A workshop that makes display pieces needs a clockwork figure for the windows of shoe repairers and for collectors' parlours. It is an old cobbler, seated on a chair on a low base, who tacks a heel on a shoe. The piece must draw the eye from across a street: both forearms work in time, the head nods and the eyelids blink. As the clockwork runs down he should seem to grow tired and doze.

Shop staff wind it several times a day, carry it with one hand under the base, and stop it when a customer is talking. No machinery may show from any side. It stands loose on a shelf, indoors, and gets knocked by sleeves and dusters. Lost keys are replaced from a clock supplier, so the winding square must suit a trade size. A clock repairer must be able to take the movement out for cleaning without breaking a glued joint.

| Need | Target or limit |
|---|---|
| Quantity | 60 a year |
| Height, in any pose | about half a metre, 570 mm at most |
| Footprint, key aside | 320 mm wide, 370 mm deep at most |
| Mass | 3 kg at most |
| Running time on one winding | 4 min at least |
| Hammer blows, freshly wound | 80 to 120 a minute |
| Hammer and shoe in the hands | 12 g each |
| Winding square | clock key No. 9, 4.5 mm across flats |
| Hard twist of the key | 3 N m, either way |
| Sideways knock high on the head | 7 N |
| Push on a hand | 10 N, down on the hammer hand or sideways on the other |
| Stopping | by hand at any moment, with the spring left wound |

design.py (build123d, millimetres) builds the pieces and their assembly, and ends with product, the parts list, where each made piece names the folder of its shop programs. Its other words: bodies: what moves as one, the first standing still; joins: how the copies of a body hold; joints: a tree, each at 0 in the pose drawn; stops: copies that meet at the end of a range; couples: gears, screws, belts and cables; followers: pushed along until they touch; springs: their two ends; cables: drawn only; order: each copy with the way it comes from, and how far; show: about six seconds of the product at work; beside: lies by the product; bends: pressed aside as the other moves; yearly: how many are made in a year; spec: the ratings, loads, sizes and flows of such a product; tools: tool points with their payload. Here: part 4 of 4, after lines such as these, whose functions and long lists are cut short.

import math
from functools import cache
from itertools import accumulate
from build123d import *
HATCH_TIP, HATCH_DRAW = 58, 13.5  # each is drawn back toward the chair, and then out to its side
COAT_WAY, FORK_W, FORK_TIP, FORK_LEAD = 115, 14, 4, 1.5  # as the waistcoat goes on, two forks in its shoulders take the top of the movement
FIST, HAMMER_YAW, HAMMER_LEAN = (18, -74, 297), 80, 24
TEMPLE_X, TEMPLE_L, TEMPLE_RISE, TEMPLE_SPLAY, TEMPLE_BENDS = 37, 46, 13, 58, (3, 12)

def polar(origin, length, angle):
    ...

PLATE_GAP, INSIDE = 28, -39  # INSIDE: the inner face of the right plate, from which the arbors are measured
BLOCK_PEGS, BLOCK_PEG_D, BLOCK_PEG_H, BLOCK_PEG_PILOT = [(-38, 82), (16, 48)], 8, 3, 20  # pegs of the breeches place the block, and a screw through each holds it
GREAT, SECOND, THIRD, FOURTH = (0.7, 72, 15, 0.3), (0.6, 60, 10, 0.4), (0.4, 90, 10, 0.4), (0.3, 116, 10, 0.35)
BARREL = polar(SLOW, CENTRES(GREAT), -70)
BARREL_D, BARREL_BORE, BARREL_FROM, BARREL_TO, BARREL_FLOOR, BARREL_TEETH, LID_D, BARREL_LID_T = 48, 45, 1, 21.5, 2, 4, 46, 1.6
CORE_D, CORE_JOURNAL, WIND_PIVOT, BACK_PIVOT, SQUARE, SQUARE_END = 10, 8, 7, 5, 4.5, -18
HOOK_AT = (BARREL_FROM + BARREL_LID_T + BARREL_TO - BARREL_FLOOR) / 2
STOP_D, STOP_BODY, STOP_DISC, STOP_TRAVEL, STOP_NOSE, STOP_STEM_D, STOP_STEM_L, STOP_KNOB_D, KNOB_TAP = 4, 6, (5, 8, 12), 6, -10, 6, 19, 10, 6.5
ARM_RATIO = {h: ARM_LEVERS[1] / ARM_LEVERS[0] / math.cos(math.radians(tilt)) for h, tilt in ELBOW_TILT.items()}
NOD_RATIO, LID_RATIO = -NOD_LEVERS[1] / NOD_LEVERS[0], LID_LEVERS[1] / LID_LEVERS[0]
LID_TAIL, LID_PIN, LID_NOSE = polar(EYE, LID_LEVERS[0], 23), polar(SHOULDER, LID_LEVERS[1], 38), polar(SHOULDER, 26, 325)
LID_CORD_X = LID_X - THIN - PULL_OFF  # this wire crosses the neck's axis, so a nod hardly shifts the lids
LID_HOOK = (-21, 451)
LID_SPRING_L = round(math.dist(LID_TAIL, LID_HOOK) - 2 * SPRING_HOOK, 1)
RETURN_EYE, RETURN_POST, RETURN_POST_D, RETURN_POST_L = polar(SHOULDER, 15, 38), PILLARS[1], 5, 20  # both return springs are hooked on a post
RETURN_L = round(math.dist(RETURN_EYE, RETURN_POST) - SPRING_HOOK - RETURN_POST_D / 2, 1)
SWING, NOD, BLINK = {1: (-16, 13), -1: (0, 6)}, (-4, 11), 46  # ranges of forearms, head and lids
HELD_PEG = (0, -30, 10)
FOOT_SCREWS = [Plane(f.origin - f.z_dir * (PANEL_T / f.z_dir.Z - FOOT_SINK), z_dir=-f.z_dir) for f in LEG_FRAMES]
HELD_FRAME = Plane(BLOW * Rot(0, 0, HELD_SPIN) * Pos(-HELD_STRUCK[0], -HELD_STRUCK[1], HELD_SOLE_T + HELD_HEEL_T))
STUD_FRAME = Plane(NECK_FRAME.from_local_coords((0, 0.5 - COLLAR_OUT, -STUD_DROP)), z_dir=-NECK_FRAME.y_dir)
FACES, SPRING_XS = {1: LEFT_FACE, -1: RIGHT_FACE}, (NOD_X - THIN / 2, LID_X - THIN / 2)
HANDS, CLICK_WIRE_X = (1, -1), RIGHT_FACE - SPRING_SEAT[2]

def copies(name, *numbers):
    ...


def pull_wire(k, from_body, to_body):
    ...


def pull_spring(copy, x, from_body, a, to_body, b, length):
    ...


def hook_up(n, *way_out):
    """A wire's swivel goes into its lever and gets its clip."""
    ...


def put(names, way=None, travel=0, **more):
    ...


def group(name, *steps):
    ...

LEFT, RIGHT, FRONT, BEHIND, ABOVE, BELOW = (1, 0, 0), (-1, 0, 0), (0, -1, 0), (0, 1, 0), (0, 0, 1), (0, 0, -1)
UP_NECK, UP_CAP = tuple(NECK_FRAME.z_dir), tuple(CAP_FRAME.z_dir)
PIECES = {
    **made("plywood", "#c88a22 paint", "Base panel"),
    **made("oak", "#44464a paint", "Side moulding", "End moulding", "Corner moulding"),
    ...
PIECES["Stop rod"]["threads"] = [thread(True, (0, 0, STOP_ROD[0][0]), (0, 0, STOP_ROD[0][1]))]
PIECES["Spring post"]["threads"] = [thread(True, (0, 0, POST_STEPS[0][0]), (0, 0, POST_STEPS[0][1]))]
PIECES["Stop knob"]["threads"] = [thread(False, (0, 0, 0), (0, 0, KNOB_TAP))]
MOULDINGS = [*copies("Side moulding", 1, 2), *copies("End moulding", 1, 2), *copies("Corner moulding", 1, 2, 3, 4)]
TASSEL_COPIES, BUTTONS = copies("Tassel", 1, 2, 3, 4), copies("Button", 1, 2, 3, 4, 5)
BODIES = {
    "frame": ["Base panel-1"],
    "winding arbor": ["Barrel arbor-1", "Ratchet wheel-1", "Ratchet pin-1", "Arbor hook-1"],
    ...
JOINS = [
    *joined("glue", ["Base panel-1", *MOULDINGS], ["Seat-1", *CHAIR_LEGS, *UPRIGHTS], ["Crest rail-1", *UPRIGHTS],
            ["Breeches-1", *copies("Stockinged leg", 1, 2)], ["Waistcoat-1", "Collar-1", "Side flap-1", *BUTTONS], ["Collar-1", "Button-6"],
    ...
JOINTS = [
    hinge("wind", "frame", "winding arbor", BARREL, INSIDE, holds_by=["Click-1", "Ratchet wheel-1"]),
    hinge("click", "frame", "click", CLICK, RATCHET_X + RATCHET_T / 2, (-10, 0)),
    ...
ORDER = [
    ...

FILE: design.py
    group("figure", put("Breeches-1"), put("@leg 1", BELOW, 15), put("@leg 2", BELOW, 15), put("@movement", path=[[0, 0, BLOCK_PEG_H + 1], [14, 0, 0], [0, 0, 60]]),
          put(copies("Block screw", 1, 2), BELOW, 22), put("Waistcoat-1", (0, *polar((0, 0), 1, COAT_WAY)), 200),
          put("Waistcoat screw-1", BEHIND, 10), put(BUTTONS, FRONT, 4), put("Stop knob-1", RIGHT, 15), put("Collar-1", UP_NECK, 50), put("Button-6", STUD_FRAME.z_dir, 4), put("Head-1", UP_NECK, 45),
          put(copies("Head screw", 1, 2), UP_NECK, 8), put("@eyes", path=[[0, 22, 0], [0, 0, 60]]), put("Lid spring-1", (0, 0.74, 0.67), 10), *hook_up(4, [0, 25, -22], [0, 50, 0]),
          put("@right arm", RIGHT, 90), put(copies("Bracket screw", 3, 4), RIGHT, 8), put("@left arm", LEFT, 90), put(copies("Bracket screw", 1, 2), LEFT, 8), *hook_up(2), *hook_up(1),
          put("@left sleeve", LEFT, 45), put("@right sleeve", RIGHT, 45), put("Wig-1", UP_CAP, 50), put("@cap", UP_CAP, 15), put("@spectacles", (0, *polar((0, 0), -1, TEMPLE_RISE)), 50)),
    group("sitter", put("@chair"), put("@figure", ABOVE, 40), put(copies("Seat screw", 1, 2), BELOW, 36),
          *[put(f"{name} hatch-1", path=[[0, HATCH_DRAW, 0], [80 * h, 0, 0]]) for name, h in zip(("Left", "Right"), HANDS)], put(copies("Hatch screw", 1, 2, 3, 4), BEHIND, 45),
          put("Side flap-1", RIGHT, 20)),
    put("Base panel-1"), put(MOULDINGS[:4], BELOW, 25), put(MOULDINGS[4:], BELOW, 25), put("@sitter", ABOVE, 10),
    *[put(f"Chair screw-{n}", f.z_dir, 26) for n, f in enumerate(FOOT_SCREWS, 1)], put("@key", ABOVE, 10),
]

product = {
    "name": "Clockwork seated cobbler automaton",
    "yearly": 60,
    "pieces": PIECES,
    "bodies": BODIES,
    "joins": JOINS,
    "joints": JOINTS,
    "stops": [{"joint": "stop", "at": 0, "between": ["Stop rod-1", "Right plate-1"]}, {"joint": "stop", "at": STOP_TRAVEL, "between": ["Stop rod-1", "Left plate-1"]},
              {"joint": "hammer elbow", "at": SWING[1][1], "between": ["Hammer head-1", "Held shoe heel-1"]}],
    # The ratios of the wires are those at half stroke
    "couples": [{"follows": follows, "drive": drive, "ratio": -stage[1] / stage[2], "between": list(pair)} for follows, drive, stage, *pair in [
        ("slow shaft", "barrel", GREAT, "Slow arbor-1", "Barrel-1"), ("fast shaft", "slow shaft", SECOND, "Fast arbor-1", "Slow wheel-1"),
        ("middle shaft", "fast shaft", THIRD, "Middle arbor-1", "Fast wheel-1"), ("fly", "middle shaft", FOURTH, "Fly arbor-1", "Middle wheel-1")]]
    + [{"follows": follows, "drive": drive, "ratio": ratio, "cable": True} for follows, drive, ratio in [
        ("hammer elbow", "hammer rocker", ARM_RATIO[1]), ("shoe elbow", "shoe rocker", ARM_RATIO[-1]), ("neck", "nod follower", NOD_RATIO), ("eyelids", "lid follower", LID_RATIO)]],
    "followers": [{"joint": joint, "between": list(pair), "toward": toward} for joint, toward, *pair in [
        ("click", 1, "Click-1", "Ratchet wheel-1"), ("hammer rocker", 1, "Arm follower-1", "Hammer cam-1"), ("shoe rocker", 1, "Arm follower-2", "Shoe cam-1"),
        ("nod follower", -1, "Nod follower-1", "Nod cam-1"), ("lid follower", -1, "Lid follower-1", "Lid cam-1")]],
    "springs": [{"copy": "Mainspring-1", "from": ["winding arbor", [INSIDE + HOOK_AT, BARREL[0], BARREL[1] + CORE_D / 2]],
                 "to": ["barrel", [INSIDE + HOOK_AT, BARREL[0], BARREL[1] + BARREL_BORE / 2]]},
                *[pull_spring(f"Return spring-{n}", x, body, RETURN_EYE, "frame", RETURN_POST, RETURN_L) for n, x, body in zip((1, 2), SPRING_XS, ("nod follower", "lid follower"))],
                pull_spring("Lid spring-1", LID_CORD_X, "eyelids", LID_TAIL, "head", LID_HOOK, LID_SPRING_L)],
    "bends": [["Wire spring-1", "Click-1"], ["Stop spring-1", "Stop rod-1"]],
    # The mainspring is the only supply and the cams are the program: nothing is electric. Four wire ropes pull the joints
    "cables": [pull_wire(k, *bodies) for k, bodies in enumerate([("hammer rocker", "hammer forearm"), ("shoe rocker", "shoe forearm"), ("nod follower", "head"), ("lid follower", "eyelids")])],
    "tools": [{"on": "Left hand-1", "at": list(FIST), "payload_kg": 0.012}, {"on": "Right hand-1", "at": list(HELD_FRAME.from_local_coords(HELD_PEG)), "payload_kg": 0.012}],
    "order": ORDER,
    "show": [{"move": {"wind": 90}, "seconds": 1}, {"move": {"barrel": 75}, "seconds": 10, "steady": True}, {"move": {"stop": STOP_TRAVEL}, "seconds": 0.5}],
    "beside": ["Key bow-1", "Key pipe-1", "Ribbon-1"],
    "spec": {"size": [None, None, 510], "grams": 2650,
             "work": [{"drive": "slow shaft", "by": "motor", "out": "neck", "travel": NOD[1] - NOD[0], "newtons": 40, "rated": 90}],  # the spring motor, nearly run down
             # A hard twist of the key, and the knocks that he must stand
             "loads": [{"joint": "wind", "newton_metres": 3}, {"on": "Head-1", "newtons": 7, "way": list(LEFT)}, {"on": "Left hand-1", "newtons": 10, "way": list(BELOW)},
                       {"on": "Right hand-1", "newtons": 10, "way": list(LEFT)}]},
}
